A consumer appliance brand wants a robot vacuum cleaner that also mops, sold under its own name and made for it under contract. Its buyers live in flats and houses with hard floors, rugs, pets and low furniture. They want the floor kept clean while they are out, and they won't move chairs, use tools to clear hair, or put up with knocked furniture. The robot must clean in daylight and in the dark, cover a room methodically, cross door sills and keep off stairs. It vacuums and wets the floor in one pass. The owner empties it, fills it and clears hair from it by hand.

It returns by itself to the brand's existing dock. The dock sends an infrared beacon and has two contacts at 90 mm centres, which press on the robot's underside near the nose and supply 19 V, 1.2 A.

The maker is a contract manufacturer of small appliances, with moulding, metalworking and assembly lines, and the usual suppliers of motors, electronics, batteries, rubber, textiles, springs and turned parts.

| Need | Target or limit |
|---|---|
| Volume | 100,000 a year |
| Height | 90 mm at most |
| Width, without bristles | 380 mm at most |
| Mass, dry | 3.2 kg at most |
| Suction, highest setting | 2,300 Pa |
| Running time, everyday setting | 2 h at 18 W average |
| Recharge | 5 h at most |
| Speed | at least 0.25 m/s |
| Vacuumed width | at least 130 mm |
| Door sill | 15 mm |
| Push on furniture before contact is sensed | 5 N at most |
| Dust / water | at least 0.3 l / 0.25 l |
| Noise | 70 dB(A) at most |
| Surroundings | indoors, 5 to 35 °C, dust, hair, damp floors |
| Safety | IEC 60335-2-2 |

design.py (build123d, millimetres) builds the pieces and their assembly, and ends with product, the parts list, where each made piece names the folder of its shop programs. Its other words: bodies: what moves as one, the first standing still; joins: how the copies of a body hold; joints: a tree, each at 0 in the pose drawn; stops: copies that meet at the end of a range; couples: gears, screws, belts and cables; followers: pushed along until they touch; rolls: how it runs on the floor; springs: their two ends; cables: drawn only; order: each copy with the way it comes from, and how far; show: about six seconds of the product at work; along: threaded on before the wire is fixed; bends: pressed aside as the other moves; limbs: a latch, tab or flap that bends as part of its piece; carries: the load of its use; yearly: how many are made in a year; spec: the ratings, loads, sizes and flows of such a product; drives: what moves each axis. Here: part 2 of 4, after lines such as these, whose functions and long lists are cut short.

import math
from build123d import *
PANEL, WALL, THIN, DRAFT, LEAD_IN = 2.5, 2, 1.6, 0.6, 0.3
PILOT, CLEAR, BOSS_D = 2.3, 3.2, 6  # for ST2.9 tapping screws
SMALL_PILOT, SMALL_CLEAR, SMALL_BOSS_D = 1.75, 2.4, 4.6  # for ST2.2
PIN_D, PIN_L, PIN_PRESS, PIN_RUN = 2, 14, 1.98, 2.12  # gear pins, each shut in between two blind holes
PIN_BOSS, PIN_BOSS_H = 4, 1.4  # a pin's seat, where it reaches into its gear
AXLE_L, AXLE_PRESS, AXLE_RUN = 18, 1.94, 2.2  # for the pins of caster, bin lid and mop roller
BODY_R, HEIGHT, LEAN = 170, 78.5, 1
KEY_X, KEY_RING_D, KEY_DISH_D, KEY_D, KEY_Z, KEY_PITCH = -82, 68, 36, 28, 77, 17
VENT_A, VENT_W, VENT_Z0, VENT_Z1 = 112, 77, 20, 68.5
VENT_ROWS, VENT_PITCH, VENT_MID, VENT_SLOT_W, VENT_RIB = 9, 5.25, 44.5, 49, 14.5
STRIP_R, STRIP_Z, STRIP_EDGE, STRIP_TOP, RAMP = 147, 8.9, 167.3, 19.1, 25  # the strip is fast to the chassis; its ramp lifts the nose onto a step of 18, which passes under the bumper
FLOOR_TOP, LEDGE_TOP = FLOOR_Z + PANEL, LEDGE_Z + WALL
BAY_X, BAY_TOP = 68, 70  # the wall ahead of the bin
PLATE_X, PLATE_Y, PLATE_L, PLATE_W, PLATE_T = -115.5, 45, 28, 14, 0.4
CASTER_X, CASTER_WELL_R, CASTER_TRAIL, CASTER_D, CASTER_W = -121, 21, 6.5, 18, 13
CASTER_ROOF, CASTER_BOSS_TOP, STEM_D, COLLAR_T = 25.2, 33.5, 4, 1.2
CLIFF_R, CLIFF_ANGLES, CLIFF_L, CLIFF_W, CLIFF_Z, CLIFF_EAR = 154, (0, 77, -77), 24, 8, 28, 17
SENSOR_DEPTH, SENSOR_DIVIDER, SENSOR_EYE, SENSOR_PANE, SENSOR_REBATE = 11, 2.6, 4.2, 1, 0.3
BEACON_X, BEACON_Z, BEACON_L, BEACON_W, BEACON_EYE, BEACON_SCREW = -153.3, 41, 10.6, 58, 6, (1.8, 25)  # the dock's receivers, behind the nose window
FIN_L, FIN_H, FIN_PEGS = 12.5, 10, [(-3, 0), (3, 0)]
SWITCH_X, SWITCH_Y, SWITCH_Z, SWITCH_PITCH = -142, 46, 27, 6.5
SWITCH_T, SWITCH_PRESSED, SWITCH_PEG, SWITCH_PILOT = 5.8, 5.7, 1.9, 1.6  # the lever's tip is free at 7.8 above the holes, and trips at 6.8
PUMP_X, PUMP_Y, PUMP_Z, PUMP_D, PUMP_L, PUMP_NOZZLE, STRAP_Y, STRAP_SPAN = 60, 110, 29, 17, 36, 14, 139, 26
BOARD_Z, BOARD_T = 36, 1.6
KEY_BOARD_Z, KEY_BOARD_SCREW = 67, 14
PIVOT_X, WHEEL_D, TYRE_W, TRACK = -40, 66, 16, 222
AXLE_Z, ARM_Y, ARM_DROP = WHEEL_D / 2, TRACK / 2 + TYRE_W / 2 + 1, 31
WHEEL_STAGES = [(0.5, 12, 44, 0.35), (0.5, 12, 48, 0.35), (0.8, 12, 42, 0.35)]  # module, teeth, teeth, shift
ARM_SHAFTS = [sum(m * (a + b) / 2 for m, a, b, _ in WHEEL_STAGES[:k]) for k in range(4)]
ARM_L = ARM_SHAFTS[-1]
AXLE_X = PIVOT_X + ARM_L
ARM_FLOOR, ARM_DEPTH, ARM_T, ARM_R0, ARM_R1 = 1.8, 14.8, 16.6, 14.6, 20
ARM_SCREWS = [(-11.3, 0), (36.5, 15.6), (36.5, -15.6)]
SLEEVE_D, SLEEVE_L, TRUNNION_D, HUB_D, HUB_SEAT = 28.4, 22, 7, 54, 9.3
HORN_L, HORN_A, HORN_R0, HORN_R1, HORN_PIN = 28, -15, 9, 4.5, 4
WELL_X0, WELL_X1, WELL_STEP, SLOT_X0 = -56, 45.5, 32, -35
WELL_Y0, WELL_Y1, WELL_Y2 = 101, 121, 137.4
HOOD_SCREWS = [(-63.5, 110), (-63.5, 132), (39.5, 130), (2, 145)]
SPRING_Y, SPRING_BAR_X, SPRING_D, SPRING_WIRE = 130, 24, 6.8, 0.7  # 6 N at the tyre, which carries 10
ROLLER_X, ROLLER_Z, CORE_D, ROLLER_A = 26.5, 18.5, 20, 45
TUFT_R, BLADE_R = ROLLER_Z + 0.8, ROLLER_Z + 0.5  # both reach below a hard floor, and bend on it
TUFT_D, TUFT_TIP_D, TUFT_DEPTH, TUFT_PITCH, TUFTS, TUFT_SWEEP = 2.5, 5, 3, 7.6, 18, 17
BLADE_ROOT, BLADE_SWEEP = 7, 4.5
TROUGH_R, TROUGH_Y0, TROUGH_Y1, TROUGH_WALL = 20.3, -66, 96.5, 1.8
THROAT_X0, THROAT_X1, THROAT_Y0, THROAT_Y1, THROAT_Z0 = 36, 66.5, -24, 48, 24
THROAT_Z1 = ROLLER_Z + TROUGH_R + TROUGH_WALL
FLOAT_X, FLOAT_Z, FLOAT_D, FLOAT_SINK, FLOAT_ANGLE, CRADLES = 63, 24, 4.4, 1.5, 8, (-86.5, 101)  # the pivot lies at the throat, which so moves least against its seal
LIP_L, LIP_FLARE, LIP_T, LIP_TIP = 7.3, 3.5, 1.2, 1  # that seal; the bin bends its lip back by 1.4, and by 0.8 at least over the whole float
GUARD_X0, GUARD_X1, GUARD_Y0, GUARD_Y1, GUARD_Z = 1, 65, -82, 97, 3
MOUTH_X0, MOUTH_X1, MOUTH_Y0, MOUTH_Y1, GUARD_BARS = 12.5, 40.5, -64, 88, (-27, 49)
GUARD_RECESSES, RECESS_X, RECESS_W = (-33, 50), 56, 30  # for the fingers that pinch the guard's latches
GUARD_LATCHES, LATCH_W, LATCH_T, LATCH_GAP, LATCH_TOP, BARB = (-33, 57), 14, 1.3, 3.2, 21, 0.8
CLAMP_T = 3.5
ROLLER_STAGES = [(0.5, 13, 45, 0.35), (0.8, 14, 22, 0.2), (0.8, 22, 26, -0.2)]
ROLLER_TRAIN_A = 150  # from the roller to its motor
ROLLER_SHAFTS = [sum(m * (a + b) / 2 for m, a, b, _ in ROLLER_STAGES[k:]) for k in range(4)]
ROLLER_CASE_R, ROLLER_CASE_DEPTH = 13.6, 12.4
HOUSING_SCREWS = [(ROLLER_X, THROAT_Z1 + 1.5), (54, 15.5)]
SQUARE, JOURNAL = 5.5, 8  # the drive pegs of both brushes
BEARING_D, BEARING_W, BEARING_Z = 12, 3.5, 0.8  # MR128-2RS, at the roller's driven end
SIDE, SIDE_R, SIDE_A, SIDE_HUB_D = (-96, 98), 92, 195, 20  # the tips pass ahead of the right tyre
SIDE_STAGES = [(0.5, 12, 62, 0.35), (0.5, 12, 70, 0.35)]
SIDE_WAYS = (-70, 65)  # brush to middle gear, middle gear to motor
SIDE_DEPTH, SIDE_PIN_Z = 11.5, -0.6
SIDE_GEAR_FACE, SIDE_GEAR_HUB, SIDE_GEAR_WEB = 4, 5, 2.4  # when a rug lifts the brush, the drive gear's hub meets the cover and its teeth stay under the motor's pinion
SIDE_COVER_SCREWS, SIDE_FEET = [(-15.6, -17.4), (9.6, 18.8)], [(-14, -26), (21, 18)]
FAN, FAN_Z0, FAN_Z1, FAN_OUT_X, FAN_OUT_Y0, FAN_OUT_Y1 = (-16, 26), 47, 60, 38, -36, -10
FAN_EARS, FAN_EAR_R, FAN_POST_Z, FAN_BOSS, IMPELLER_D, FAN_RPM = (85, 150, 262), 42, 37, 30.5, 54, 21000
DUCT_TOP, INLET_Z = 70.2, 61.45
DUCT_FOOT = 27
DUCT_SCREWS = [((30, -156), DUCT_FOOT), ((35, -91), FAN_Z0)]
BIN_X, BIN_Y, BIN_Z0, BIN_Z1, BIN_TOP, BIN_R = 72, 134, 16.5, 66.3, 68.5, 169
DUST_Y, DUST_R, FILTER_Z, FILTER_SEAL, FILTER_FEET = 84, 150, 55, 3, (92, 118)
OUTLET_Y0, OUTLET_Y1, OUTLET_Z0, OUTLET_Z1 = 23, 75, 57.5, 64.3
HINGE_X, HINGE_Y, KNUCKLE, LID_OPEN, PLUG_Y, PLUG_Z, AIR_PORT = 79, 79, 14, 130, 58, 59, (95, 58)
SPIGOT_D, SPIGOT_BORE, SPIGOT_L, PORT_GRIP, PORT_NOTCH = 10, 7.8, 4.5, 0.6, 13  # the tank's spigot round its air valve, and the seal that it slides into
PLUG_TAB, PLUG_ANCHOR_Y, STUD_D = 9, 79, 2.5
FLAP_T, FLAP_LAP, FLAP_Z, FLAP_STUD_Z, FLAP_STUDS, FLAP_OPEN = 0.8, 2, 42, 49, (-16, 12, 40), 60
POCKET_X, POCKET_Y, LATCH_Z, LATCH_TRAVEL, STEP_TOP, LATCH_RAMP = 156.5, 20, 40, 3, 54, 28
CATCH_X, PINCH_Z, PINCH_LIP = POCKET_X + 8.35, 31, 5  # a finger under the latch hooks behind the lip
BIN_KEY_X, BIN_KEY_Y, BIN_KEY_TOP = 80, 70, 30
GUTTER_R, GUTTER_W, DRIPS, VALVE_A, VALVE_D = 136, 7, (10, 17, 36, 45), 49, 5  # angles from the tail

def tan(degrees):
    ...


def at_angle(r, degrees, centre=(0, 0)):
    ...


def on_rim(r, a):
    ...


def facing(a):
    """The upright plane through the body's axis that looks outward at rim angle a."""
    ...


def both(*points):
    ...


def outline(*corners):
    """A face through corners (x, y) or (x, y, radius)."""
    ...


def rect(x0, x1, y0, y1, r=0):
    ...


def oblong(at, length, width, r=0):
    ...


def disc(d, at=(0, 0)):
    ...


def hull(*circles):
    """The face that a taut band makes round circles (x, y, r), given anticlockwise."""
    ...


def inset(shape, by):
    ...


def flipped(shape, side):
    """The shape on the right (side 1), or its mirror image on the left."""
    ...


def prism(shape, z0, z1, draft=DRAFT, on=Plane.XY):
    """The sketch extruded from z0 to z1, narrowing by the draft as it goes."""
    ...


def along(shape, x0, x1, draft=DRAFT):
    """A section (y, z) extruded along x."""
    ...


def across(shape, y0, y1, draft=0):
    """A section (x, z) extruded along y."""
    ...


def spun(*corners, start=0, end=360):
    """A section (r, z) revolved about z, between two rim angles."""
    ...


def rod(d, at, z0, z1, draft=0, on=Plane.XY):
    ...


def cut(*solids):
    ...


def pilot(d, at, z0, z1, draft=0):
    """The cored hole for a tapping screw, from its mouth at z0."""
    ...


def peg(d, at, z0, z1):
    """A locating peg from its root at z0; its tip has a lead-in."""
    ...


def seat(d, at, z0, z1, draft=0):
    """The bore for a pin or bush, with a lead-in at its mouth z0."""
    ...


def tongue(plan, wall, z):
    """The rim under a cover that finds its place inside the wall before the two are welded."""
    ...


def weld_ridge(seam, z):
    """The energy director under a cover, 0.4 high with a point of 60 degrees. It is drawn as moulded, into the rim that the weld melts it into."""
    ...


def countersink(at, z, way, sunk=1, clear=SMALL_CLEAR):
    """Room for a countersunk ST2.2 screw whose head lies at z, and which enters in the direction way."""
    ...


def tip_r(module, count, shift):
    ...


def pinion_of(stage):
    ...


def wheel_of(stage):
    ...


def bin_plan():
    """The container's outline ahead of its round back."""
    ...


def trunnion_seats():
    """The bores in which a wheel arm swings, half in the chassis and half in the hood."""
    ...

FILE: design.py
def make_charging_plate(folded=True):
    """Its back lies on z = 0; two tabs pass through the floor and are folded over, and one takes the lead."""
    t, half, r, fold = PLATE_T, PLATE_L / 2, PLATE_T, 3
    tab = outline((half - 3, -t), (half, -t, r + t), (half, PANEL + t, r + t), (half - fold, PANEL + t), (half - fold, PANEL), (half - t, PANEL, r), (half - t, 0, r), (half - 3, 0)) if folded else \
        outline((half - 3, -t), (half, -t, r + t), (half, PANEL + fold - 0.26), (half - t, PANEL + fold - 0.26), (half - t, 0, r), (half - 3, 0))
    with BuildPart() as plate:
        add(prism(oblong((0, 0), PLATE_L - 2 * (r + t) - 1, PLATE_W, 2), -t, 0, 0))
        add([across(tab, -2.5, 2.5).rotate(Axis.Z, a) for a in (0, 180)])
    return plate.part


def sensor_room(margin=0):
    """One room of a sensor's hood, about its own middle."""
    return oblong((0, 0), CLIFF_L / 2 - 1.4 - SENSOR_DIVIDER / 2 + 2 * margin, CLIFF_W - 2.8 + 2 * margin, 0.6 + margin)


SENSOR_ROOMS = [Pos(way * (CLIFF_L / 2 - 1.4 + SENSOR_DIVIDER / 2) / 2, 0) for way in (1, -1)]


def make_sensor_hood():
    """Opaque; the wall between emitter and receiver runs from the board to the outer face of their two windows."""
    with BuildPart() as hood:
        add([prism(oblong((0, 0), CLIFF_L, CLIFF_W, 1.5), 0, -SENSOR_DEPTH), prism(rect(0, CLIFF_EAR + 4, -CLIFF_W / 2, CLIFF_W / 2, 1.5), 0, -THIN, 0)])
        cut(*[prism(sensor_room().moved(at), 0, -SENSOR_DEPTH) for at in SENSOR_ROOMS], rod(CLEAR, (CLIFF_EAR, 0), 1, -3))
        cut(*[prism(sensor_room(SENSOR_REBATE).moved(at), -SENSOR_DEPTH, SENSOR_PANE - SENSOR_DEPTH, 0) for at in SENSOR_ROOMS])
    return hood.part


def make_cliff_window():
    with BuildPart() as pane:
        add(prism(sensor_room(SENSOR_REBATE - 0.1), 0, SENSOR_PANE, 0))
    return pane.part


def make_beacon_fin():
    """It stands on the beacon board and shades each receiver from the other side, so that they tell left from right.."""
    back = BEACON_L / 2
    with BuildPart() as fin:
        add([prism(rect(back - FIN_L, back, -1.1, 1.1), 0, FIN_H), prism(rect(back - 1.4, back, -BEACON_EYE - 3, BEACON_EYE + 3), 0, FIN_H)])
        add([peg(1.85, at, 0, -BOARD_T) for at in FIN_PEGS])
    return fin.part


def make_pivot_clamp():
    reach = BAY_X - FLOAT_X + 7.4
    with BuildPart() as clamp:
        add(prism(outline((-3.8, -3.8, 1), (3.8, -3.8, 1), (4.6, -1.7, 1), (reach, -1.7, 1), (reach, 1.7, 1), (4.6, 1.7, 1), (3.8, 3.8, 1), (-3.8, 3.8, 1)), 0, CLAMP_T))
        cut(rod(CLEAR, (0, 0), 0, CLAMP_T))
    return clamp.part


def make_pump_strap():
    """Its feet stand on z = 0, level with the pump's axis.."""
    r = PUMP_D / 2
    with BuildPart() as strap:
        add([prism(oblong((0, 0), STRAP_SPAN + 7, 7, 2), 0, THIN, 0), across(disc(2 * (r + THIN)), -4, 4) & prism(oblong((0, 0), 40, 7), 0, 20)])
        cut(across(disc(2 * r), -5, 5), *[rod(CLEAR, (way * STRAP_SPAN / 2, 0), 0, THIN) for way in (1, -1)])
    return strap.part


# ---------------------------------------------------------------- caster

def make_caster_fork():
    """About its swivel axis; z counts from the floor. Its bowl slopes as the strip does, and so rides up a step."""
    r, low, heel, top = CASTER_WELL_R - 1.2, 5.5, 11.5, CASTER_ROOF - 0.05 - COLLAR_T
    pocket = oblong((CASTER_TRAIL, 0), CASTER_D + 1.4, CASTER_W + 0.8, 2)
    bowl = lambda t: spun((0, low + t), (heel - t / 4, low + t, 8 - t), (r - t - 0.3, low + (r - heel) * tan(RAMP) + t * 0.65, 3 - t), (r - t, CASTER_ROOF - 2.2 + t), (0, CASTER_ROOF - 2.2 + t))
    with BuildPart() as fork:
        add(bowl(0))
        cut(bowl(THIN))
        add([prism(inset(pocket, -THIN), CASTER_D + 2.4, 0, -DRAFT) & bowl(0), rod(8, (0, 0), CASTER_D + 1, top, DRAFT)])
        add(prism(rect(CASTER_TRAIL, r - THIN / 2, -4, 4), CASTER_D + 2.4, 0, 0) & bowl(0))  # the wheel's housing runs into the bowl's wall
        cut(prism(pocket, CASTER_D + 0.8, 0, -DRAFT), seat(STEM_D - 0.08, (0, 0), top, CASTER_D), across(disc(AXLE_PRESS, (CASTER_TRAIL, CASTER_D / 2)), -25, 25))
    return fork.part


def make_caster_wheel():
    r, half = CASTER_D / 2, CASTER_W / 2
    with BuildPart() as wheel:
        add(spun((AXLE_RUN / 2, -half), (3, -half), (3.1, -1), (r - 2.6, -1), (r - 2.5, -half), (r - 0.6, -half, 1), (r, -1), (r, 1), (r - 0.6, half, 1), (r - 2.5, half), (r - 2.6, 1), (3.1, 1), (3, half), (AXLE_RUN / 2, half)))
    return wheel.part


STEM_Z = CASTER_ROOF - 0.05
STEM_FOOT, STEM_RING, STEM_GROOVE_D = CASTER_D + 1 - STEM_Z, CASTER_BOSS_TOP - CASTER_ROOF, STEM_D - 0.8
STEM_PROFILE = [(0, STEM_RING + 1.8), (STEM_D / 2 - 0.6, STEM_RING + 1.8), (STEM_D / 2, STEM_RING + 1.2), (STEM_D / 2, 0), (3.4, 0), (3.4, -COLLAR_T), (STEM_D / 2, -COLLAR_T), (STEM_D / 2, STEM_FOOT + 0.4), (STEM_D / 2 - 0.4, STEM_FOOT), (0, STEM_FOOT)]


def make_caster_stem():
    """Its knurled foot is pressed into the fork up to the collar, whose top, z = 0, carries the nose. A grip ring in its groove lets the caster pull out by hand.
    Shank and collar run in silicone grease.."""
    with BuildPart() as stem:
        add(spun(*STEM_PROFILE))
        cut(prism(disc(STEM_D + 1) - disc(STEM_GROOVE_D), STEM_RING - 0.4, STEM_RING + 0.4, 0))
    return stem.part


# An arm's frame: origin on its pivot, x toward the axle, z outward.

ARM_PINS = list(zip(ARM_SHAFTS[1:3], (1, 1.8)))  # place and foot


def arm_plan(t=0):
    return hull((0, 0, ARM_R0 - t), (ARM_L, 0, ARM_R1 - t))


def make_arm_case():
    with BuildPart() as case:
        add(prism(arm_plan(), ARM_DEPTH, 0))
        cut(prism(arm_plan(THIN), ARM_DEPTH, ARM_FLOOR))
        add(rod(SLEEVE_D + 0.38, (0, 0), 0, -SLEEVE_L, DRAFT) - rod(24.6, (0, 0), 0, -SLEEVE_L, -DRAFT))  # the inner trunnion, round the motor
        add([prism(rect(13.2, 17.5, -1.1, 1.1), 0, WELL_Y0 + 0.45 - ARM_Y).rotate(Axis.Z, a) for a in (45, -45)])  # these meet the well's wall before the tyre can
        add([rod(12, (ARM_L, 0), 0, -7, DRAFT), rod(12, (ARM_L, 0), ARM_FLOOR, 8.9, DRAFT), rod(PIN_BOSS, (ARM_SHAFTS[1], 0), ARM_FLOOR, 2.2 + PIN_BOSS_H), rod(5, (ARM_SHAFTS[2], 0), ARM_FLOOR, 5.6, DRAFT)])
        add([rod(SMALL_BOSS_D, at, ARM_DEPTH, ARM_FLOOR, -DRAFT) for at in ARM_SCREWS])
        cut(seat(7.98, (ARM_L, 0), -7, -3, 0.55), seat(7.98, (ARM_L, 0), 8.9, 4.9, 0.55), rod(6.6, (ARM_L, 0), -3, 4.9, DRAFT), *[pilot(SMALL_PILOT, at, ARM_DEPTH, ARM_DEPTH - 6, DRAFT) for at in ARM_SCREWS])
        cut(rod(6.5, (0, 0), 0, ARM_FLOOR), *[rod(2.3, at, 0, ARM_FLOOR) for at in both((0, 8.5))], *[rod(PIN_PRESS, (x, 0), foot, 6) for x, foot in ARM_PINS])
    return case.part


def horn_tip(side):
    x, up = at_angle(HORN_L, 90 - HORN_A)
    return x, -side * up


def make_arm_cover(side):
    horn = hull((0, 0, HORN_R0), (*horn_tip(side), HORN_R1))
    with BuildPart() as cover:
        add([prism(arm_plan(), ARM_DEPTH, ARM_T, 0), prism(horn, ARM_DEPTH, ARM_T, 0), prism(horn - arm_plan(-0.3), ARM_DEPTH, ARM_DEPTH - 1, 0)])
        add([rod(TRUNNION_D, (0, 0), ARM_T, ARM_T + 4, DRAFT), rod(10, (0, 0), ARM_T, ARM_T + 0.5), rod(HORN_PIN, horn_tip(side), ARM_DEPTH, 2.5, DRAFT), rod(5, (ARM_SHAFTS[1], 0), ARM_DEPTH, 9.2, DRAFT),
             rod(5, (ARM_SHAFTS[2], 0), ARM_T + 0.4, 14.5)])
        cut(rod(3.6, (0, 0), ARM_T + 4, ARM_T, DRAFT), *[rod(PIN_RUN, (x, 0), 9, foot + PIN_L + 0.3) for x, foot in ARM_PINS],
            *[countersink(at, ARM_T, -1) & rod(9, at, ARM_DEPTH, 20) for at in ARM_SCREWS])
    return cover.part


def make_right_arm_cover():
    return make_arm_cover(1)


def make_left_arm_cover():
    return make_arm_cover(-1)


MOTOR_PINION, ROLLER_PINION = (WHEEL_STAGES[0], 2, 3.6), (ROLLER_STAGES[0], 2.28, 4.2)  # stage, reamed bore and width
PINION_CHAMFER = 0.3


def make_pinion(stage, bore, width):
    """Its shaft enters at z = 0."""
    r, c = tip_r(stage[0], stage[1], stage[3]), PINION_CHAMFER
    with BuildPart() as pinion:
        add(prism(pinion_of(stage), 0, width, 0))
        cut(rod(bore, (0, 0), 0, width), rod(bore + 2 * c + 0.4, (0, 0), -0.2, c + 0.2, 45), spun((r - c - 1, -1), (r + 1, -1), (r + 1, c + 1)))
    return pinion.part


def make_motor_pinion():
    return make_pinion(*MOTOR_PINION)


def pin_boss_room():
    return rod(PIN_BOSS + 1, (0, 0), 0, PIN_BOSS_H)


def cluster(wheel, wheel_z, pinion, pinion_z, *rooms):
    """A wheel and a pinion in one piece, which runs on a pin."""
    with BuildPart() as gear:
        add([prism(wheel_of(wheel), *wheel_z, 0), prism(pinion_of(pinion), *pinion_z, 0)])
        cut(rod(PIN_RUN, (0, 0), -1, 20), *rooms)
    return gear.part


def make_first_gear():
    return cluster(WHEEL_STAGES[0], (0, 3), WHEEL_STAGES[1], (3, 6.7), pin_boss_room())


def make_second_gear():
    return cluster(WHEEL_STAGES[1], (0, 3), WHEEL_STAGES[2], (3, 8.6))


def make_axle_gear():
    with BuildPart() as gear:
        add(prism(wheel_of(WHEEL_STAGES[2]), 0, 5.1, 0))
        cut(prism(disc(26) - disc(11), 5.1, 2.6, 2), rod(4.92, (0, 0), 0, 6), rod(7.4, (0, 0), 4.1, 6))
    return gear.part


AXLE_PROFILE = [(0, 1.2), (3.2, 1.2), (3.5, 0.9), (3.5, 0), (2.48, 0), (2.48, -20.3), (2.2, -20.8), (2.2, -29.6), (1.8, -30), (0, -30)]


def make_wheel_axle():
    """Its head bears on z = 0; it is knurled under the head, for the gear, and at the tip, for the hub."""
    with BuildPart() as axle:
        add(spun(*AXLE_PROFILE))
    return axle.part


def make_wheel_hub():
    """Its inner face lies on z = 0."""
    r, width = HUB_D / 2, TYRE_W - 0.5
    with BuildPart() as hub:
        add(rod(HUB_D, (0, 0), width, 0, DRAFT))
        cut(prism(disc(HUB_D - 3.8) - disc(8.4), width, WALL, DRAFT), rod(9, (0, 0), HUB_SEAT, width))
        add(prism(disc(17.4) - disc(14.2), WALL, width - 1))  # labyrinth round the arm's boss
        add([prism(rect(8.2, r - 1.2, -0.65, 0.65), WALL, 9).rotate(Axis.Z, a) for a in range(0, 360, 60)])
        cut(seat(4.39, (0, 0), 0, HUB_SEAT / 2, 0.55), seat(4.39, (0, 0), HUB_SEAT, HUB_SEAT / 2, 0.55))
    return hub.part


def make_tyre():
    r, lugs, half = WHEEL_D / 2, 20, TYRE_W / 2
    with BuildPart() as tyre:
        lug = rect(r - 3, r + 1, -3.3, 3.3) & disc(WHEEL_D)
        for row in (0, 1):  # the lugs of the two rows alternate
            add([rod(WHEEL_D - 3.4, (0, 0), half, TYRE_W * row, DRAFT), *[prism(lug, half, TYRE_W * row).rotate(Axis.Z, 360 / lugs * (k + row / 2)) for k in range(lugs)]])
        cut(rod(HUB_D, (0, 0), TYRE_W - 0.5, -1, DRAFT), rod(HUB_D, (0, 0), TYRE_W - 0.5, TYRE_W))
    return tyre.part


def drop_switch_x():
    return PIVOT_X + at_angle(HORN_L, 90 - HORN_A - ARM_DROP)[0] + HORN_PIN / 2 + SWITCH_PRESSED


HOOD_Z, DROP_SWITCH_Y = AXLE_Z + ARM_R1 + WALL, 119.3
DROP_SWITCH_Z, DROP_SCREW = HOOD_Z + 1.6, (drop_switch_x(), DROP_SWITCH_Y - SWITCH_PITCH / 2)


def under_bridge():
    return prism(oblong((SPRING_BAR_X, SPRING_Y), HORN_PIN + 0.3, 9), spring_ends()[2], HOOD_Z - 3, -1)


def make_wheel_hood(side):
    spring_z = spring_ends()[2]
    arch_r, edge = WHEEL_D / 2 + 1.8, HORN_A + ARM_DROP - math.degrees(math.asin((HORN_R0 - HORN_R1) / HORN_L))
    stop_x = PIVOT_X + HORN_R0 / math.cos(math.radians(edge)) + (HOOD_Z - AXLE_Z) * tan(edge)  # where the horn meets the roof

    def hood(t):
        box = prism(rect(WELL_X0 - t, WELL_STEP + t, WELL_Y0 - t, WELL_Y2 + t, 2 + t), AXLE_Z, HOOD_Z - WALL + t)
        return box + (across(disc(2 * (arch_r + t), (AXLE_X, AXLE_Z)), 90, 130) & prism(rect(-60, 60, WELL_Y0 - t, WELL_Y1 + t), AXLE_Z, 80))
    with BuildPart() as part:
        add([hood(WALL), *[prism(hull((x, y, 3.6), (min(max(x, WELL_X0), WELL_STEP), min(y, WELL_Y2), 3.7)), AXLE_Z, AXLE_Z + WALL, 0) for x, y in HOOD_SCREWS]])
        add([across(disc(HORN_PIN, (SPRING_BAR_X, spring_z)), SPRING_Y - 5.5, SPRING_Y + 5.5), *[prism(oblong((SPRING_BAR_X, SPRING_Y + way * 5.5), 7, WALL), HOOD_Z, spring_z + 2.4) for way in (1, -1)]])  # bridge for the spring's hook
        cut(under_bridge() - across(disc(HORN_PIN, (SPRING_BAR_X, spring_z)), 0, 200))
        add([prism(oblong((drop_switch_x() - 0.6, DROP_SWITCH_Y - 0.3), 6, 12), HOOD_Z, DROP_SWITCH_Z, 0), peg(SWITCH_PEG, (DROP_SCREW[0], DROP_SCREW[1] + SWITCH_PITCH), DROP_SWITCH_Z, DROP_SWITCH_Z + 3)])
        cut(hood(0), *trunnion_seats(), prism(rect(WELL_X0 + 2, stop_x, WELL_Y1 + 0.5, WELL_Y2 - 0.4), HOOD_Z - 4, HOOD_Z, 0), *[rod(CLEAR, at, AXLE_Z, AXLE_Z + WALL) for at in HOOD_SCREWS])
        add(rod(SMALL_BOSS_D, DROP_SCREW, HOOD_Z - WALL, DROP_SWITCH_Z - 6, DRAFT))
        cut(pilot(SWITCH_PILOT, DROP_SCREW, DROP_SWITCH_Z, DROP_SWITCH_Z - 5))
        if side < 0:
            mirror(about=Plane.XZ, mode=Mode.REPLACE)
    return part.part


def make_right_wheel_hood():
    return make_wheel_hood(1)


def make_left_wheel_hood():
    return make_wheel_hood(-1)


def spring_ends():
    """Where the middle of each hook's wire lies along x, and how high."""
    x, z = at_angle(HORN_L, 90 - HORN_A, (PIVOT_X, AXLE_Z))
    return x - (HORN_PIN + SPRING_WIRE) / 2, SPRING_BAR_X + (HORN_PIN + SPRING_WIRE) / 2, z


def coil(outer, wire, length):
    """A coil spring as the tube that its turns fill at its fitted length"""
    with BuildPart() as spring:
        add(prism(disc(outer) - disc(outer - 2 * wire), 0, length, 0))
    return spring.part


def make_wheel_spring():
    length, eye = spring_ends()[1] - spring_ends()[0], (HORN_PIN + SPRING_WIRE) / 2
    with BuildPart() as spring:
        add(coil(SPRING_D, SPRING_WIRE, length))
        cut(*[across(disc(HORN_PIN, (0, z)), -5, 5) for z in (eye, length - eye)])  # the eyes of its hooks
    return spring.part


def make_latch_spring():
    return coil(5, 0.45, BIN_Z1 - WALL - PINCH_Z - PANEL)


def make_key_spring():
    return coil(7, 0.4, KEY_Z - 1.2 - KEY_BOARD_Z - BOARD_T)


# ---------------------------------------------------------------- brush unit

def chute():
    """The way up from the roller to the throat; its floor is a ramp."""
    foot = ROLLER_X + TROUGH_R
    ramp = outline((THROAT_X0, 5), (foot, 5), (foot, FLOOR_TOP + 1), (THROAT_X1 - 2, THROAT_Z0), (THROAT_X1 + 20, THROAT_Z0), (THROAT_X1 + 20, 60), (THROAT_X0, 60))
    return across(ramp, -90, 90) & prism(rect(THROAT_X0, 99, THROAT_Y0 + TROUGH_WALL, THROAT_Y1 - TROUGH_WALL), 60, 0)


def trough(t):
    r, low = TROUGH_R + t, FLOOR_TOP
    return outline((ROLLER_X - r - 0.25, low), (ROLLER_X + r + 0.25, low), (ROLLER_X + r - 0.1, ROLLER_Z + r, r - 0.2), (ROLLER_X - r + 0.1, ROLLER_Z + r, r - 0.2))


GUARD_HOOKS, HOUSING_X0, LATCH_X = (-22, 52), GUARD_X0 + THIN + 0.1, RECESS_X - 2 * LATCH_T - LATCH_GAP
REST_X, RESTS = GUARD_X0 - 8, (-45, 82)
REST_Z = FLOOR_TOP + (FLOAT_X - REST_X) * tan(FLOAT_SINK)


def make_brush_housing():
    top, t, foot = FLOOR_TOP + TROUGH_WALL, TROUGH_WALL, ROLLER_X + TROUGH_R
    with BuildPart() as housing:
        add([prism(rect(HOUSING_X0, THROAT_X1, TROUGH_Y0, TROUGH_Y1), FLOOR_TOP, top, 0), across(trough(t), TROUGH_Y0, TROUGH_Y1)])
        add(prism(rect(THROAT_X0 - t, THROAT_X1, THROAT_Y0, THROAT_Y1), THROAT_Z1, FLOOR_TOP, -DRAFT))
        rest = outline((REST_X, REST_Z), (HOUSING_X0 - 0.5, REST_Z + 0.2), (HOUSING_X0, top - 0.5), (HOUSING_X0 + 2.5, top - 0.5), (HOUSING_X0 + 2.5, REST_Z + t + 0.6), (REST_X, REST_Z + t))
        add([across(rest, y - 4, y + 4) for y in RESTS])  # these meet the chassis floor when the roller has sunk 1 below the wheels
        bracket = outline((foot, FLOOR_TOP), (THROAT_X1, FLOOR_TOP), (FLOAT_X + 3.2, FLOAT_Z + 3.2, 3), (foot - 6, FLOAT_Z + 3.2))
        add([across(bracket, 0, TROUGH_Y1) & prism(rect(0, 99, TROUGH_Y1 - t - 0.2, 200), FLOOR_TOP, 60),
             across(disc(FLOAT_D, (FLOAT_X, FLOAT_Z)), TROUGH_Y1, CRADLES[1] + 2.5), across(disc(6.2, (FLOAT_X, FLOAT_Z)), TROUGH_Y1, CRADLES[1] - 2)])
        add([across(hull((x, z, 2.5), (x, z - 3.5, 2.7)), TROUGH_Y0, TROUGH_Y0 + 9) & prism(rect(0, 99, -99, 0), FLOOR_TOP, 60, 0) for x, z in HOUSING_SCREWS])
        cut(across(trough(0), TROUGH_Y0, TROUGH_Y1) & prism(rect(0, 60, -99, TROUGH_Y1 - t + 0.1), FLOOR_TOP, 60), chute())
        hollow = outline((foot + t, FLOOR_TOP), (THROAT_X1 - t + 0.2, FLOOR_TOP), (THROAT_X1 - t, THROAT_Z0 - 2.3))
        cut(across(hollow, -90, 90) & prism(rect(0, 99, THROAT_Y0 + t, THROAT_Y1 - t), FLOOR_TOP, 40))  # cored under the ramp
        cut(*[across(disc(SMALL_PILOT, at), TROUGH_Y0, TROUGH_Y0 + 7.5) for at in HOUSING_SCREWS], *[prism(rect(LATCH_X - 0.7, RECESS_X + 0.1, y - LATCH_W / 2 - 0.4, y + LATCH_W / 2 + 0.4), FLOOR_TOP, top, 0) for y in GUARD_LATCHES])
    return housing.part


def make_throat_cover():
    rim, short = rect(THROAT_X0 - TROUGH_WALL, 99, THROAT_Y0, THROAT_Y1), prism(rect(0, THROAT_X1 - 1, -99, 99), 0, 99, 0)
    with BuildPart() as cover:
        add([prism(rect(THROAT_X0 - TROUGH_WALL, THROAT_X1, THROAT_Y0, THROAT_Y1), THROAT_Z1, THROAT_Z1 + THIN, 0), tongue(rim, TROUGH_WALL + 0.25, THROAT_Z1) & short])
        add(weld_ridge(inset(rim, TROUGH_WALL / 2), THROAT_Z1) & short)
    return cover.part


def make_throat_seal():
    """A soft funnel between the throat and the bin's front wall."""
    mouth = lambda out: oblong((0, 0), THROAT_Y1 - THROAT_Y0 - 2 * TROUGH_WALL + 2 * out, THROAT_Z1 - THROAT_Z0 + 2 * out, 1 + out).face()
    funnel = lambda root, tip: Solid.make_loft([mouth(root).outer_wire(), mouth(tip + LIP_FLARE).outer_wire().moved(Pos(0, 0, LIP_L))], ruled=True)
    with BuildPart() as seal:
        add([prism(mouth(2.8), 1.2, 0), funnel(LIP_T, LIP_TIP)])
        cut(funnel(0, 0))
    return seal.part


def guard_blade(section, y, width):
    """A hook, nose or latch that stands on the guard, with draft on its sides."""
    return across(section, y - width, y + width) & prism(rect(-9, 80, y - width / 2, y + width / 2), GUARD_Z, LATCH_TOP + 1)


def guard_windows():
    """The finger recesses, and the windows for the steel that forms the latches' springs and the undersides of the four barbs."""
    catch, x, half = FLOOR_TOP + TROUGH_WALL, GUARD_X0 + THIN, LATCH_W / 2 + 0.8
    return [prism(rect(RECESS_X, 80, y - RECESS_W / 2, y + RECESS_W / 2, 2), catch + 0.1, 0, -DRAFT) for y in GUARD_RECESSES] + \
           [prism(rect(LATCH_X + LATCH_T + 0.15, RECESS_X + 3, y - half, y + half), catch + 0.1, 0, -DRAFT) for y in GUARD_LATCHES] + \
           [prism(rect(x, x + 1.4, y - 5, y + 5), catch + 0.3, 0, -DRAFT) for y in GUARD_HOOKS]


def latch_loop(t, foot):
    """The section of a latch's U-spring, t inside its outer face; both legs lean inward toward the bend."""
    front, rear, r = LATCH_X + t, RECESS_X - t, (RECESS_X - LATCH_X) / 2 - t - 0.25
    return outline((front - 0.1, foot), (rear + 0.1, foot), (rear - 0.1, LATCH_TOP - t, r), (front + 0.1, LATCH_TOP - t, r))


def guard_tray(t):
    side = outline((GUARD_X0 - 1, 8 + t * 1.1), (MOUTH_X0 - 2 + t * 0.2, GUARD_Z + t), (MOUTH_X1 + 7, GUARD_Z + t), (GUARD_X1 + 1, 5.6 + t), (GUARD_X1 + 1, 20), (GUARD_X0 - 1, 20))
    return across(side, -99, 99) & prism(rect(GUARD_X0 + t, GUARD_X1 - t, GUARD_Y0 + t, GUARD_Y1 - t, 2.5 - t), FLOOR_TOP, 0)

def make_brush_guard():
    """It hooks on in front. Two tabs at its rear are pinched forward to free their barbs, and it swings down."""
    catch, floor = FLOOR_TOP + TROUGH_WALL, GUARD_Z + THIN
    with BuildPart() as guard:
        add(guard_tray(0))
        cut(guard_tray(THIN))
        foot = ROLLER_X + TROUGH_R
        add([across(outline((foot - 2.4, floor - 0.5), (foot + 1.5, floor - 0.5), (foot + 1.4, FLOOR_TOP), (foot + 0.2, FLOOR_TOP)), TROUGH_Y0 + 0.3, GUARD_Y1 - 1),  # leads up to the ramp, and closes the trough behind
             (prism(rect(GUARD_X0, foot + 1, TROUGH_Y0 + 0.3, TROUGH_Y0 + 1.6), FLOOR_TOP, 0, -DRAFT) & guard_tray(0.5)) - across(disc(CORE_D + 5.4, (ROLLER_X, ROLLER_Z)), -99, 0),  # and round the drive cap
             prism(rect(MOUTH_X0 + 1, MOUTH_X1 - 1, TROUGH_Y1 - 5.9, TROUGH_Y1 - 4.5), floor - 0.5, FLOOR_TOP + 2),  # holds the end cap endways
             prism(rect(MOUTH_X0, MOUTH_X1, MOUTH_Y1 + 0.4, TROUGH_Y1 - 5), floor - 0.5, floor + 1.4, 0)])  # and carries it
        add([prism(rect(RECESS_X - THIN, 80, y - RECESS_W / 2 - THIN, y + RECESS_W / 2 + THIN, 2 + THIN), FLOOR_TOP, 0, -DRAFT) & guard_tray(0.5) for y in GUARD_RECESSES])
        x, z = GUARD_X0 + THIN, catch + 0.3
        hook = outline((x - 1.2, FLOOR_TOP - 0.5), (x, FLOOR_TOP - 0.5), (x, z), (x + BARB + 0.1, z), (x + BARB + 0.1, z + 0.3), (x - 0.3, z + 1.9), (x - 1.1, z + 1.9))
        add([guard_blade(hook, y, 9.6) for y in GUARD_HOOKS])
        x = ROLLER_X - TROUGH_R - 0.15  # noses that enter the trough keep the hooks home
        nose = outline((GUARD_X0 + 1, 8.4), (x + 2.1, 5.6), (x + 1.9, catch), (x + 0.9, catch), (x + 0.05, FLOOR_TOP + 0.4), (x, FLOOR_TOP - 0.6), (GUARD_X0 + 1, FLOOR_TOP - 0.6))
        add([guard_blade(nose, y + way * (8 + THIN / 2), THIN) for y in GUARD_HOOKS for way in (1, -1)])
        ends = [MOUTH_Y0 - 1, *GUARD_BARS, MOUTH_Y1 + 1]
        cut(*guard_windows(), *[prism(rect(MOUTH_X0, MOUTH_X1, a + 1, b - 1, 1.5), 0, FLOOR_TOP, 0) for a, b in zip(ends, ends[1:])])
        x, z = RECESS_X, catch + 0.1
        barb = outline((x - 0.5, z), (x + BARB + 0.1, z), (x + BARB + 0.1, z + 0.4), (x - 0.5, z + 3.4))
        latch = (latch_loop(0, floor) - latch_loop(LATCH_T, floor - 1)) + barb
        add([guard_blade(latch, y, LATCH_W) for y in GUARD_LATCHES])
    return guard.part


LIP_SECTION = [(0, 0), (3.6, 0), (3.6, -0.9), (7, -2.6), (6.2, -3), (0, -0.7)]


def make_guard_lip():
    """A thin blade that trails on the floor behind the roller; its back lies on z = 0."""
    with BuildPart() as lip:
        add(across(outline(*LIP_SECTION), 0, MOUTH_Y1 - MOUTH_Y0))
    return lip.part


# The roller's pieces lie along z, which counts from the housing's left end toward the right.
CORE_Z0, CORE_Z1, END_CAP_T, CORE_BORE = 3, 150.2, 5, 12.2
ROLLER_MID = sum(GUARD_BARS) / 2 - TROUGH_Y0


def tuft_places():
    """Two rows in a shallow V, pitched so that the guard's bars pass between tufts; each frame stands on the roller's axis, its z along the tuft."""
    reach = TUFT_PITCH * (TUFTS - 1) / 2
    return [Plane((0, 0, ROLLER_MID + z), z_dir=(*at_angle(1, row + TUFT_SWEEP * (2 * abs(z) / reach - 1)), 0), x_dir=(0, 0, 1)).location
            for row in (90, 270) for z in [TUFT_PITCH * k - reach for k in range(TUFTS)]]


def chevron(width, x0, x1, draft):
    """A strip along the roller in a shallow V, extruded along x."""
    spine = [(BLADE_SWEEP, CORE_Z0 + 6.5), (-BLADE_SWEEP, ROLLER_MID), (BLADE_SWEEP, 2 * ROLLER_MID - CORE_Z0 - 6.5)]
    return along(outline(*[(y + width / 2, z) for y, z in spine], *[(y - width / 2, z) for y, z in spine[::-1]]), x0, x1, draft)


def blade_groove():
    return chevron(3, BLADE_ROOT, CORE_D, -1)


def make_roller_core(drilled=True):
    """Its wall is thick enough for the staples of its tufts; the blades are moulded into its two grooves."""
    with BuildPart() as core:
        add(rod(CORE_D, (0, 0), CORE_Z0, CORE_Z1))
        cut(rod(CORE_D - 2.6, (0, 0), CORE_Z0, CORE_Z0 + 5.2, 0.5), rod(CORE_BORE, (0, 0), CORE_Z0, CORE_Z1 - 12, 0.5), seat(2.96, (0, 0), CORE_Z1, CORE_Z1 - 9.4))
        cut(blade_groove(), blade_groove().rotate(Axis.Z, 180), rod(11, (0, 0), CORE_Z1, CORE_Z1 - 9, 1) - rod(7, (0, 0), CORE_Z1, CORE_Z1 - 9, -1))
        if drilled:
            floor = CORE_D / 2 - TUFT_DEPTH
            hole = spun((0, floor - 0.3 * TUFT_D), (TUFT_D / 2, floor), (TUFT_D / 2, CORE_D), (0, CORE_D))
            cut(*[hole.moved(place) for place in tuft_places()])
    return core.part


def make_roller_drive_cap():
    with BuildPart() as cap:
        add([rod(CORE_D + 4, (0, 0), CORE_Z0, 0.5), rod(CORE_D - 2.7, (0, 0), CORE_Z0, CORE_Z0 + 5, 0.5)])
        cut(prism(oblong((0, 0), SQUARE + 0.1, SQUARE + 0.1, 0.5), 5.5, 0, -DRAFT), prism(disc(CORE_D - 5.6) - disc(10.4), CORE_Z0 + 5, 2.5, DRAFT))
    return cap.part


def make_roller_blade():
    """On +x; it is notched where the guard's bars cross."""
    with BuildPart() as blade:
        add([blade_groove() & rod(CORE_D, (0, 0), CORE_Z0, CORE_Z1), chevron(1.8, BLADE_ROOT + 0.5, BLADE_R + 1, 1.5) & rod(2 * BLADE_R, (0, 0), 0, CORE_Z1)])
        cut(*[along(oblong((0, y - TROUGH_Y0), 30, 4), ROLLER_Z - GUARD_Z - THIN - 1, BLADE_R + 1, -2) for y in GUARD_BARS])
    return blade.part


def make_roller_bristles():
    """One tuft, on z from the roller's axis, as the solid that its bristles fill"""
    r = CORE_D / 2
    with BuildPart() as tuft:
        add(spun((0, r - TUFT_DEPTH), (TUFT_D / 2 + 0.02, r - TUFT_DEPTH), (TUFT_D / 2 + 0.02, r), (TUFT_TIP_D / 2, TUFT_R), (0, TUFT_R)))
    return tuft.part


def make_roller_end_cap():
    """It has the section of the trough, and stands on the guard.."""
    r, low = TROUGH_R - 0.25, GUARD_Z + THIN + 1.4 - ROLLER_Z
    plate = outline((-13, low), (13, low), (r, FLOOR_TOP - ROLLER_Z + 0.3), (r - 0.1, r, r - 0.2), (0.1 - r, r, r - 0.2), (-r, FLOOR_TOP - ROLLER_Z + 0.3))
    with BuildPart() as cap:
        add(prism(plate, 0, END_CAP_T))
        cut(prism(inset(plate, THIN) - disc(9.6), END_CAP_T, THIN), seat(5.94, (0, 0), END_CAP_T, END_CAP_T - 4))
    return cap.part


def make_felt_washer():
    with BuildPart() as washer:
        add(prism(disc(16) - disc(3.2), 0, 1, 0))
    return washer.part


# The roller's gear case: origin on the roller's axis at the housing's left end, z outward.

def roller_shafts():
    return [at_angle(r, ROLLER_TRAIN_A) for r in ROLLER_SHAFTS]


def from_roller(at):
    return at[0] - ROLLER_X, at[1] - ROLLER_Z


def roller_case_plan(t=0):
    return hull((0, 0, ROLLER_CASE_R - t), (*roller_shafts()[0], ROLLER_CASE_R + 0.8 - t)) + disc(2 * (ROLLER_CASE_R + 1.8 - t), roller_shafts()[1])


def roller_cover_screws():
    return [at_angle(11.6, ROLLER_TRAIN_A, roller_shafts()[0]), at_angle(11.6, ROLLER_TRAIN_A - 90, at_angle(14, ROLLER_TRAIN_A)), at_angle(11.6, ROLLER_TRAIN_A + 90, at_angle(14, ROLLER_TRAIN_A))]


def roller_motor_screws():
    return [at_angle(8, ROLLER_TRAIN_A + a, roller_shafts()[0]) for a in (90, -90)]


def make_roller_case():
    motor, first, idler, _ = roller_shafts()
    pivot, low, top = from_roller((FLOAT_X, FLOAT_Z)), FLOOR_TOP - ROLLER_Z + 0.1, THROAT_Z1 - ROLLER_Z + 5.5
    with BuildPart() as case:
        add(prism(roller_case_plan(-0.13), 0, ROLLER_CASE_DEPTH))
        add(prism(outline((-TROUGH_R - 2, low), (pivot[0] - 2, low), (pivot[0] + 3.6, pivot[1] + 2, 3), (4, top, 4), (-TROUGH_R - 2, top - 6)), 0, ARM_FLOOR, 0))  # end wall of the trough
        cut(prism(roller_case_plan(THIN).face(), ROLLER_CASE_DEPTH, ARM_FLOOR))
        add([rod(6.2, pivot, ARM_FLOOR, TROUGH_Y0 - CRADLES[0] - 2, DRAFT), rod(FLOAT_D + 0.04, pivot, TROUGH_Y0 - CRADLES[0] - 2, TROUGH_Y0 - CRADLES[0] + 2.5, DRAFT)])
        add([rod(SMALL_BOSS_D, at, ROLLER_CASE_DEPTH, ARM_FLOOR, -DRAFT) for at in roller_cover_screws()] + [rod(PIN_BOSS, at, ARM_FLOOR, 2.2 + PIN_BOSS_H) for at in (first, idler)])
        add(rod(BEARING_D + 3, (0, 0), ARM_FLOOR, BEARING_Z + BEARING_W))
        cut(seat(BEARING_D - 0.04, (0, 0), BEARING_Z + BEARING_W, BEARING_Z), rod(BEARING_D - 1.4, (0, 0), 0, BEARING_Z))
        cut(rod(10.1, motor, 0, 3), rod(2.6, pivot, 0, 15, DRAFT), *[rod(2.8, at, 0, 3) for at in roller_motor_screws()], *[rod(PIN_PRESS, at, 1, 4) for at in (first, idler)])
        cut(*[pilot(SMALL_PILOT, at, ROLLER_CASE_DEPTH, ROLLER_CASE_DEPTH - 6) for at in roller_cover_screws()], *[rod(SMALL_CLEAR, from_roller(at), 0, 3) for at in HOUSING_SCREWS])
    return case.part


def make_roller_case_cover():
    _, first, idler, _ = roller_shafts()
    z = ROLLER_CASE_DEPTH
    with BuildPart() as cover:
        add([prism(roller_case_plan(), z, z + THIN, 0), rod(11.4, (0, 0), z, z - 4.8, DRAFT), *[rod(5, at, z, PIN_L + 2.3, DRAFT) for at in (first, idler)]])
        cut(seat(7.92, (0, 0), z - 4.8, z - 0.8), rod(5, (0, 0), z - 1, z), *[seat(PIN_RUN, at, z, PIN_L + 1.3) for at in (first, idler)], *[countersink(at, z + THIN, -1) & rod(9, at, z, 20) for at in roller_cover_screws()])
    return cover.part


def make_roller_pinion():
    return make_pinion(*ROLLER_PINION)


def make_roller_first_gear():
    return cluster(ROLLER_STAGES[0], (5.7, 9.5), ROLLER_STAGES[1], (0, 5.7), pin_boss_room())


def make_roller_idler():
    with BuildPart() as gear:
        add(prism(wheel_of(ROLLER_STAGES[1]), 0, 5, 0))
        cut(prism(disc(11.6) - disc(5.4), 5, 2.4, 2))
        add(rod(4.4, (0, 0), 5, 9.8, DRAFT))
        cut(rod(PIN_RUN, (0, 0), 0, 10), pin_boss_room())
    return gear.part


def make_roller_drive_gear():
    with BuildPart() as gear:
        add(prism(wheel_of(ROLLER_STAGES[2]), 0, 5, 0))
        cut(rod(BEARING_D + 4, (0, 0), 0, 2.5, 2))  # the bearing's boss reaches in here
        add([rod(3.9, (0, 0), 5, 9.4), rod(JOURNAL + 1.2, (0, 0), 2.5, BEARING_Z + BEARING_W - 2.3), peg(JOURNAL + 0.02, (0, 0), 2.5, -2.4), prism(oblong((0, 0), SQUARE, SQUARE, 0.8), -2.4, -6.4)])
        cut(rod(2.8, (0, 0), -6.4, 3, DRAFT))
    return gear.part


# ---------------------------------------------------------------- side brush

def side_shafts():
    (m0, a0, b0, _), (m1, a1, b1, _) = SIDE_STAGES
    middle = at_angle(m1 * (a1 + b1) / 2, SIDE_WAYS[0])
    return at_angle(m0 * (a0 + b0) / 2, SIDE_WAYS[1], middle), middle, (0, 0)


def side_plan(t=0):
    motor, middle, _ = side_shafts()
    return hull((0, 0, 19.8 - t), (*middle, 18.9 - t), (*motor, 14 - t))


def side_motor_screws():
    return [at_angle(8, SIDE_WAYS[1] + a, side_shafts()[0]) for a in (90, -90)]


def make_side_case():
    middle = side_shafts()[1]
    with BuildPart() as case:
        add([prism(side_plan(-0.12), 0, SIDE_DEPTH), *[rod(SMALL_BOSS_D + 1.2, at, 0, SIDE_DEPTH, DRAFT) for at in SIDE_COVER_SCREWS], *[prism(hull((x, y, 3.6), (x * 0.6, y * 0.6, 4)), 0, WALL, 0) for x, y in SIDE_FEET]])
        cut(prism(side_plan(THIN), SIDE_DEPTH, ARM_FLOOR))
        add([rod(JOURNAL + 4, (0, 0), 0, -6, DRAFT), rod(JOURNAL + 4, (0, 0), ARM_FLOOR, 2.2), rod(5, middle, 2.2, -1.6)])
        cut(rod(JOURNAL + 0.23, (0, 0), 2.2, -6, 0.5), rod(PIN_PRESS, middle, SIDE_PIN_Z, 3), *[pilot(SMALL_PILOT, at, SIDE_DEPTH, SIDE_DEPTH - 6) for at in SIDE_COVER_SCREWS], *[rod(CLEAR, at, 0, WALL) for at in SIDE_FEET])
    return case.part


def make_side_cover():
    motor, middle, _ = side_shafts()
    z = SIDE_DEPTH
    with BuildPart() as cover:
        add([prism(side_plan(), z, z + ARM_FLOOR, 0), *[rod(SMALL_BOSS_D + 2, at, z, z + ARM_FLOOR) for at in SIDE_COVER_SCREWS], rod(5.4, (0, 0), z, 7.6, DRAFT), rod(4.4, middle, z, SIDE_PIN_Z + PIN_L + 1.3)])
        cut(rod(6.5, motor, z, z + 2), *[rod(2.3, at, z, z + 2) for at in side_motor_screws()], *[rod(SMALL_CLEAR, at, z, z + 2) for at in SIDE_COVER_SCREWS])
        cut(seat(PIN_RUN, middle, z, SIDE_PIN_Z + PIN_L + 0.3), seat(3.2, (0, 0), 7.6, z + 0.4))
    return cover.part


def make_side_middle_gear():
    return cluster(SIDE_STAGES[0], (5.6, 8.6), SIDE_STAGES[1], (0, 5.6))


SIDE_CASE_Z, SIDE_HUB_Z0, SIDE_HUB_Z1, SIDE_ARM_Z, SIDE_CATCH_Z = LEDGE_TOP + 2, 4, 14, 6.6, 6.8


def make_side_drive_gear():
    """Its square peg is split into two legs, whose barbs snap under a ledge in the brush's hub; they are ramped so that it pulls off by hand."""
    foot, catch, tip = [z - SIDE_CASE_Z - 2.3 for z in (SIDE_HUB_Z1, SIDE_CATCH_Z - 0.1, SIDE_CATCH_Z - 1.8)]
    edge = SQUARE / 2
    barb = outline((edge - 0.15, catch + 0.26), (edge + 0.3, catch - 0.52), (edge + 0.3, catch - 0.6), (edge - 0.15, catch - 1.5))
    with BuildPart() as gear:
        add(prism(wheel_of(SIDE_STAGES[1]), 0, SIDE_GEAR_FACE, 0))
        cut(rod(27, (0, 0), SIDE_GEAR_FACE, SIDE_GEAR_WEB, 2))
        add(rod(8, (0, 0), SIDE_GEAR_HUB, SIDE_GEAR_WEB, -2))
        add([rod(3, (0, 0), SIDE_GEAR_HUB, 9), rod(JOURNAL, (0, 0), 0, foot, 0.5), prism(oblong((0, 0), SQUARE, SQUARE, 0.6), foot, tip)])
        add([flipped(along(barb, -1.5, 1.5, 0), side) for side in (1, -1)])
        cut(prism(oblong((0, 0), 9, 2.4), tip, foot - 0.3), rod(1.8, (0, 0), foot - 1, 2, DRAFT))
    return gear.part


def make_side_brush_hub():
    """z counts from the floor; each arm is a channel that holds a bundle of bristles. The round recess below lets the peg's barbs catch whichever way the square is put on."""
    r = SIDE_HUB_D / 2
    with BuildPart() as hub:
        add(spun((0, SIDE_HUB_Z0), (r - 0.2, SIDE_HUB_Z0, 2), (r, SIDE_ARM_Z), (r - 0.2, SIDE_HUB_Z1), (0, SIDE_HUB_Z1)))
        add([(prism(outline((6, -4), (30, -2.8), (30, 2.8), (6, 4)), SIDE_ARM_Z + 1.2, SIDE_HUB_Z0, 0)).rotate(Axis.Z, a) for a in (0, 120, 240)])
        cut(prism(disc(SIDE_HUB_D - 3.6) - disc(10), SIDE_HUB_Z1, SIDE_ARM_Z + 0.5, DRAFT), prism(oblong((0, 0), SQUARE + 0.15, SQUARE + 0.15, 0.5), SIDE_HUB_Z1, SIDE_CATCH_Z - 1))
        cut(rod(7.8, (0, 0), SIDE_CATCH_Z, 0, -DRAFT), *[prism(rect(12, 31, -1.55, 1.55), SIDE_ARM_Z, 0, 0).rotate(Axis.Z, a) for a in (0, 120, 240)])
    return hub.part


def make_side_bristles():
    """One bundle, along +x from the hub; it slopes down, and its tip fans out on the floor. It is the solid that its bristles fill"""
    rows = [(12.2, 3, SIDE_ARM_Z - 1.2, 2.4), (30.5, 3, SIDE_ARM_Z - 1.2, 2.4), (56, 4.6, 3.2, 2.4), (SIDE_R - 12, 10, 0.9, 1.8), (SIDE_R, 13, 0.7, 1.4)]
    with BuildPart() as bundle:
        add(Solid.make_loft([oblong((0, z), w, h, 0.6).outer_wire().moved(Plane.YZ.offset(x).location) for x, w, z, h in rows], ruled=True))
    return bundle.part


# ---------------------------------------------------------------- ducts and seals

INLET_X = BAY_X + WALL


def inlet_plan():
    x, y = FAN
    return outline((x - 24, y - 24, 23), (x + 30, y - 24, 6), (x + 36, OUTLET_Y0 - 3, 4), (INLET_X, OUTLET_Y0 - 3), (INLET_X, OUTLET_Y1 + 3), (x + 50, OUTLET_Y1 + 3, 20), (x + 14, y + 24, 12), (x - 24, y + 24, 23))


def inlet_mouth():
    return along(rect(OUTLET_Y0, OUTLET_Y1, OUTLET_Z0, OUTLET_Z1, 1.5), INLET_X - 2.5, INLET_X + 30, -DRAFT)


def make_inlet_duct():
    """From the bin's outlet, over the brush unit, to the eye of the fan."""
    def tub(t):
        plan = inset(inlet_plan(), t) if t else inlet_plan()
        return prism(plan, DUCT_TOP, OUTLET_Z0 - 4.5 + t) - prism(rect(-99, FAN[0] + 42 + t, -99, 99), INLET_Z + t, 40, -DRAFT)
    ears = [(FAN[0], FAN[1] + way * FAN_BOSS) for way in (1, -1)]
    with BuildPart() as duct:
        add([tub(0), prism(hull((*ears[1], 3.8), (*ears[0], 3.8)), DUCT_TOP, INLET_Z)])
        cut(tub(THIN), inlet_mouth(), rod(28, FAN, INLET_Z, INLET_Z + THIN))
        cut(*[rod(SMALL_CLEAR, at, INLET_Z, INLET_Z + THIN) for at in ears], *[rod(5, at, DUCT_TOP, INLET_Z + THIN, DRAFT) for at in ears])
    return duct.part


def make_inlet_duct_cover():
    with BuildPart() as cover:
        add([prism(inlet_plan(), DUCT_TOP, DUCT_TOP + THIN, 0), tongue(inlet_plan(), THIN, DUCT_TOP)])
        add(weld_ridge(inset(inlet_plan(), THIN / 2), DUCT_TOP))
    return cover.part


OUTLET_X = FAN[0] + FAN_OUT_X + 1.9


def outlet_plan():
    y0, y1, rear = FAN[1] + FAN_OUT_Y0 - 2, FAN[1] + FAN_OUT_Y1 + 2, BAY_X - 1.2
    return outline((OUTLET_X, y0), (30, y0, 4), (41, -30, 10), (41, -84, 6), (49.5, -97, 6), (49.5, -139, 4), (*on_rim(166, VENT_A - 10), 3), (*on_rim(166, VENT_A + 10), 3), (81, -132, 3), (rear, -132, 3), (rear, -12, 20), (42, y1, 12), (OUTLET_X, y1))


def outlet_ports():
    return [along(rect(FAN[1] + FAN_OUT_Y0 + 1.5, FAN[1] + FAN_OUT_Y1 - 1.5, FAN_Z0 + 2, FAN_Z1 - 1.5, 1), OUTLET_X + 2.5, OUTLET_X - 30, -DRAFT),
            prism(oblong((on_rim(BODY_R - 6, VENT_A)[0], VENT_MID + 1), VENT_SLOT_W - 7, 33, 1), 130, 200, -DRAFT, Plane.XZ) & prism(rect(-99, 99, -99, 99), 160.8, 200, 0, facing(VENT_A))]


def make_outlet_duct():
    """From the fan, behind the left wheel, down to the vent."""
    def tub(t):
        plan = inset(outlet_plan(), t) if t else outlet_plan()
        return prism(plan, DUCT_TOP, DUCT_FOOT + t) - prism(rect(0, 99, -106 - t, 99), FAN_Z0 + t, 0, -DRAFT)
    with BuildPart() as duct:
        add([tub(0), *[rod(9.6, at, DUCT_TOP, z, DRAFT) for at, z in DUCT_SCREWS], *[prism(rect(x, x + 18, y - 1.1, y + 1.1), DUCT_TOP, z) for (x, y), z in DUCT_SCREWS]])  # screw wells on webs
        cut(tub(THIN), *outlet_ports(), *[rod(CLEAR, at, z, z + THIN) for at, z in DUCT_SCREWS], *[rod(6.8, at, DUCT_TOP, z + THIN, DRAFT) for at, z in DUCT_SCREWS])
    return duct.part


def make_outlet_duct_cover():
    with BuildPart() as cover:
        add([prism(outlet_plan(), DUCT_TOP, DUCT_TOP + THIN, 0), tongue(outlet_plan(), THIN, DUCT_TOP)])
        add(weld_ridge(inset(outlet_plan(), THIN / 2), DUCT_TOP))
    return cover.part


def foam(opening, rim=3, thickness=2):
    """A foam seal round an opening, as cut."""
    with BuildPart() as seal:
        add(prism(inset(opening, -rim) - opening, 0, thickness, 0))
    return seal.part


def make_fan_eye_seal():
    return foam(disc(30), 4)


def make_fan_outlet_seal():
    return foam(oblong((0, 0), FAN_OUT_Y1 - FAN_OUT_Y0 - 3, FAN_Z1 - FAN_Z0 - 4, 1), 3, 3)


def make_bin_outlet_seal():
    return foam(oblong((0, 0), OUTLET_Y1 - OUTLET_Y0, OUTLET_Z1 - OUTLET_Z0, 1.5), 3, 3)


# ---------------------------------------------------------------- dust and water container, mop

def bin_top_plan():
    return bin_plan() & disc(2 * BIN_R)


def dust_plan():
    return rect(BIN_X + PANEL, 200, -DUST_Y, DUST_Y) & disc(2 * DUST_R)


def hinge_pocket(t):
    """A dry corner of the dust room, in whose wall the lid's pin lies."""
    return rect(60, HINGE_X + 6.8 - t, HINGE_Y + 0.3 + t, 99)


def dust_room(gap):
    """The dust room's outline between its hinge pockets, less a gap."""
    return inset(dust_plan(), gap) - hinge_pocket(-gap) - flipped(hinge_pocket(-gap), -1)


def dust_inlet():
    return rect(THROAT_Y0 + 2.5, THROAT_Y1 - 2.5, THROAT_Z0 + 0.5, THROAT_Z1 - 1, 1.5)


def bin_ports():
    """Dust inlet, air outlet, the pump's port and the flap's stud holes in the front wall."""
    holes = [dust_inlet(), rect(OUTLET_Y0, OUTLET_Y1, OUTLET_Z0, OUTLET_Z1, 1.5), disc(VALVE_D, AIR_PORT), *[disc(STUD_D, (y, FLAP_STUD_Z)) for y in FLAP_STUDS]]
    return [along(hole, BIN_X + PANEL + 0.7, BIN_X - 30, -DRAFT) for hole in holes]


def air_spigot():
    """It stands on the front wall, round the air valve's flange."""
    r, bore, draft = SPIGOT_D / 2, SPIGOT_BORE / 2, SPIGOT_L * tan(DRAFT)
    return spun((bore, 1), (r + draft, 1), (r, 1 - SPIGOT_L), (r - 0.6, -SPIGOT_L), (bore + draft, -SPIGOT_L)).moved(rearward(BIN_X, *AIR_PORT))


def fill_outline():
    return oblong((PLUG_Y, PLUG_Z), 17, 7, 3)


def fill_holes():
    """And the holes for the plugs' tethers."""
    holes = [along(fill_outline(), 151.5, 200, -0.5), along(disc(STUD_D, (PLUG_ANCHOR_Y, PLUG_Z)), 144, 200, -0.1)]
    return [flipped(hole, side) for hole in holes for side in (1, -1)]


def pinch_recess():
    """Under the latch's pocket; the wall behind it hangs down as a lip."""
    plan = rect(POCKET_X + 0.4, 200, 0.4 - POCKET_Y, POCKET_Y - 0.4)
    return prism(plan, BIN_Z0, PINCH_Z) - prism(disc(2 * BODY_R + 80) - disc(2 * (BIN_R - PANEL - 0.3)), PINCH_Z, PINCH_Z - PINCH_LIP)


def bin_key(y, t):
    return prism(rect(60, BIN_KEY_X + 0.5 + t, y - 1.6 - t, y + 1.6 + t), BIN_Z0, BIN_KEY_TOP + 0.5 + t, 0.5)


def valves():
    return both(at_angle(GUTTER_R, VALVE_A))


def latch_notch():
    return prism(rect(POCKET_X + 8, 200, -POCKET_Y + 2.5, POCKET_Y - 2.5), LATCH_Z - LATCH_TRAVEL, 90, -DRAFT)


def hinge_bore():
    reach = HINGE_Y - KNUCKLE + AXLE_L + 0.4
    return across(disc(AXLE_RUN, (HINGE_X, BIN_Z1)), -reach, reach)
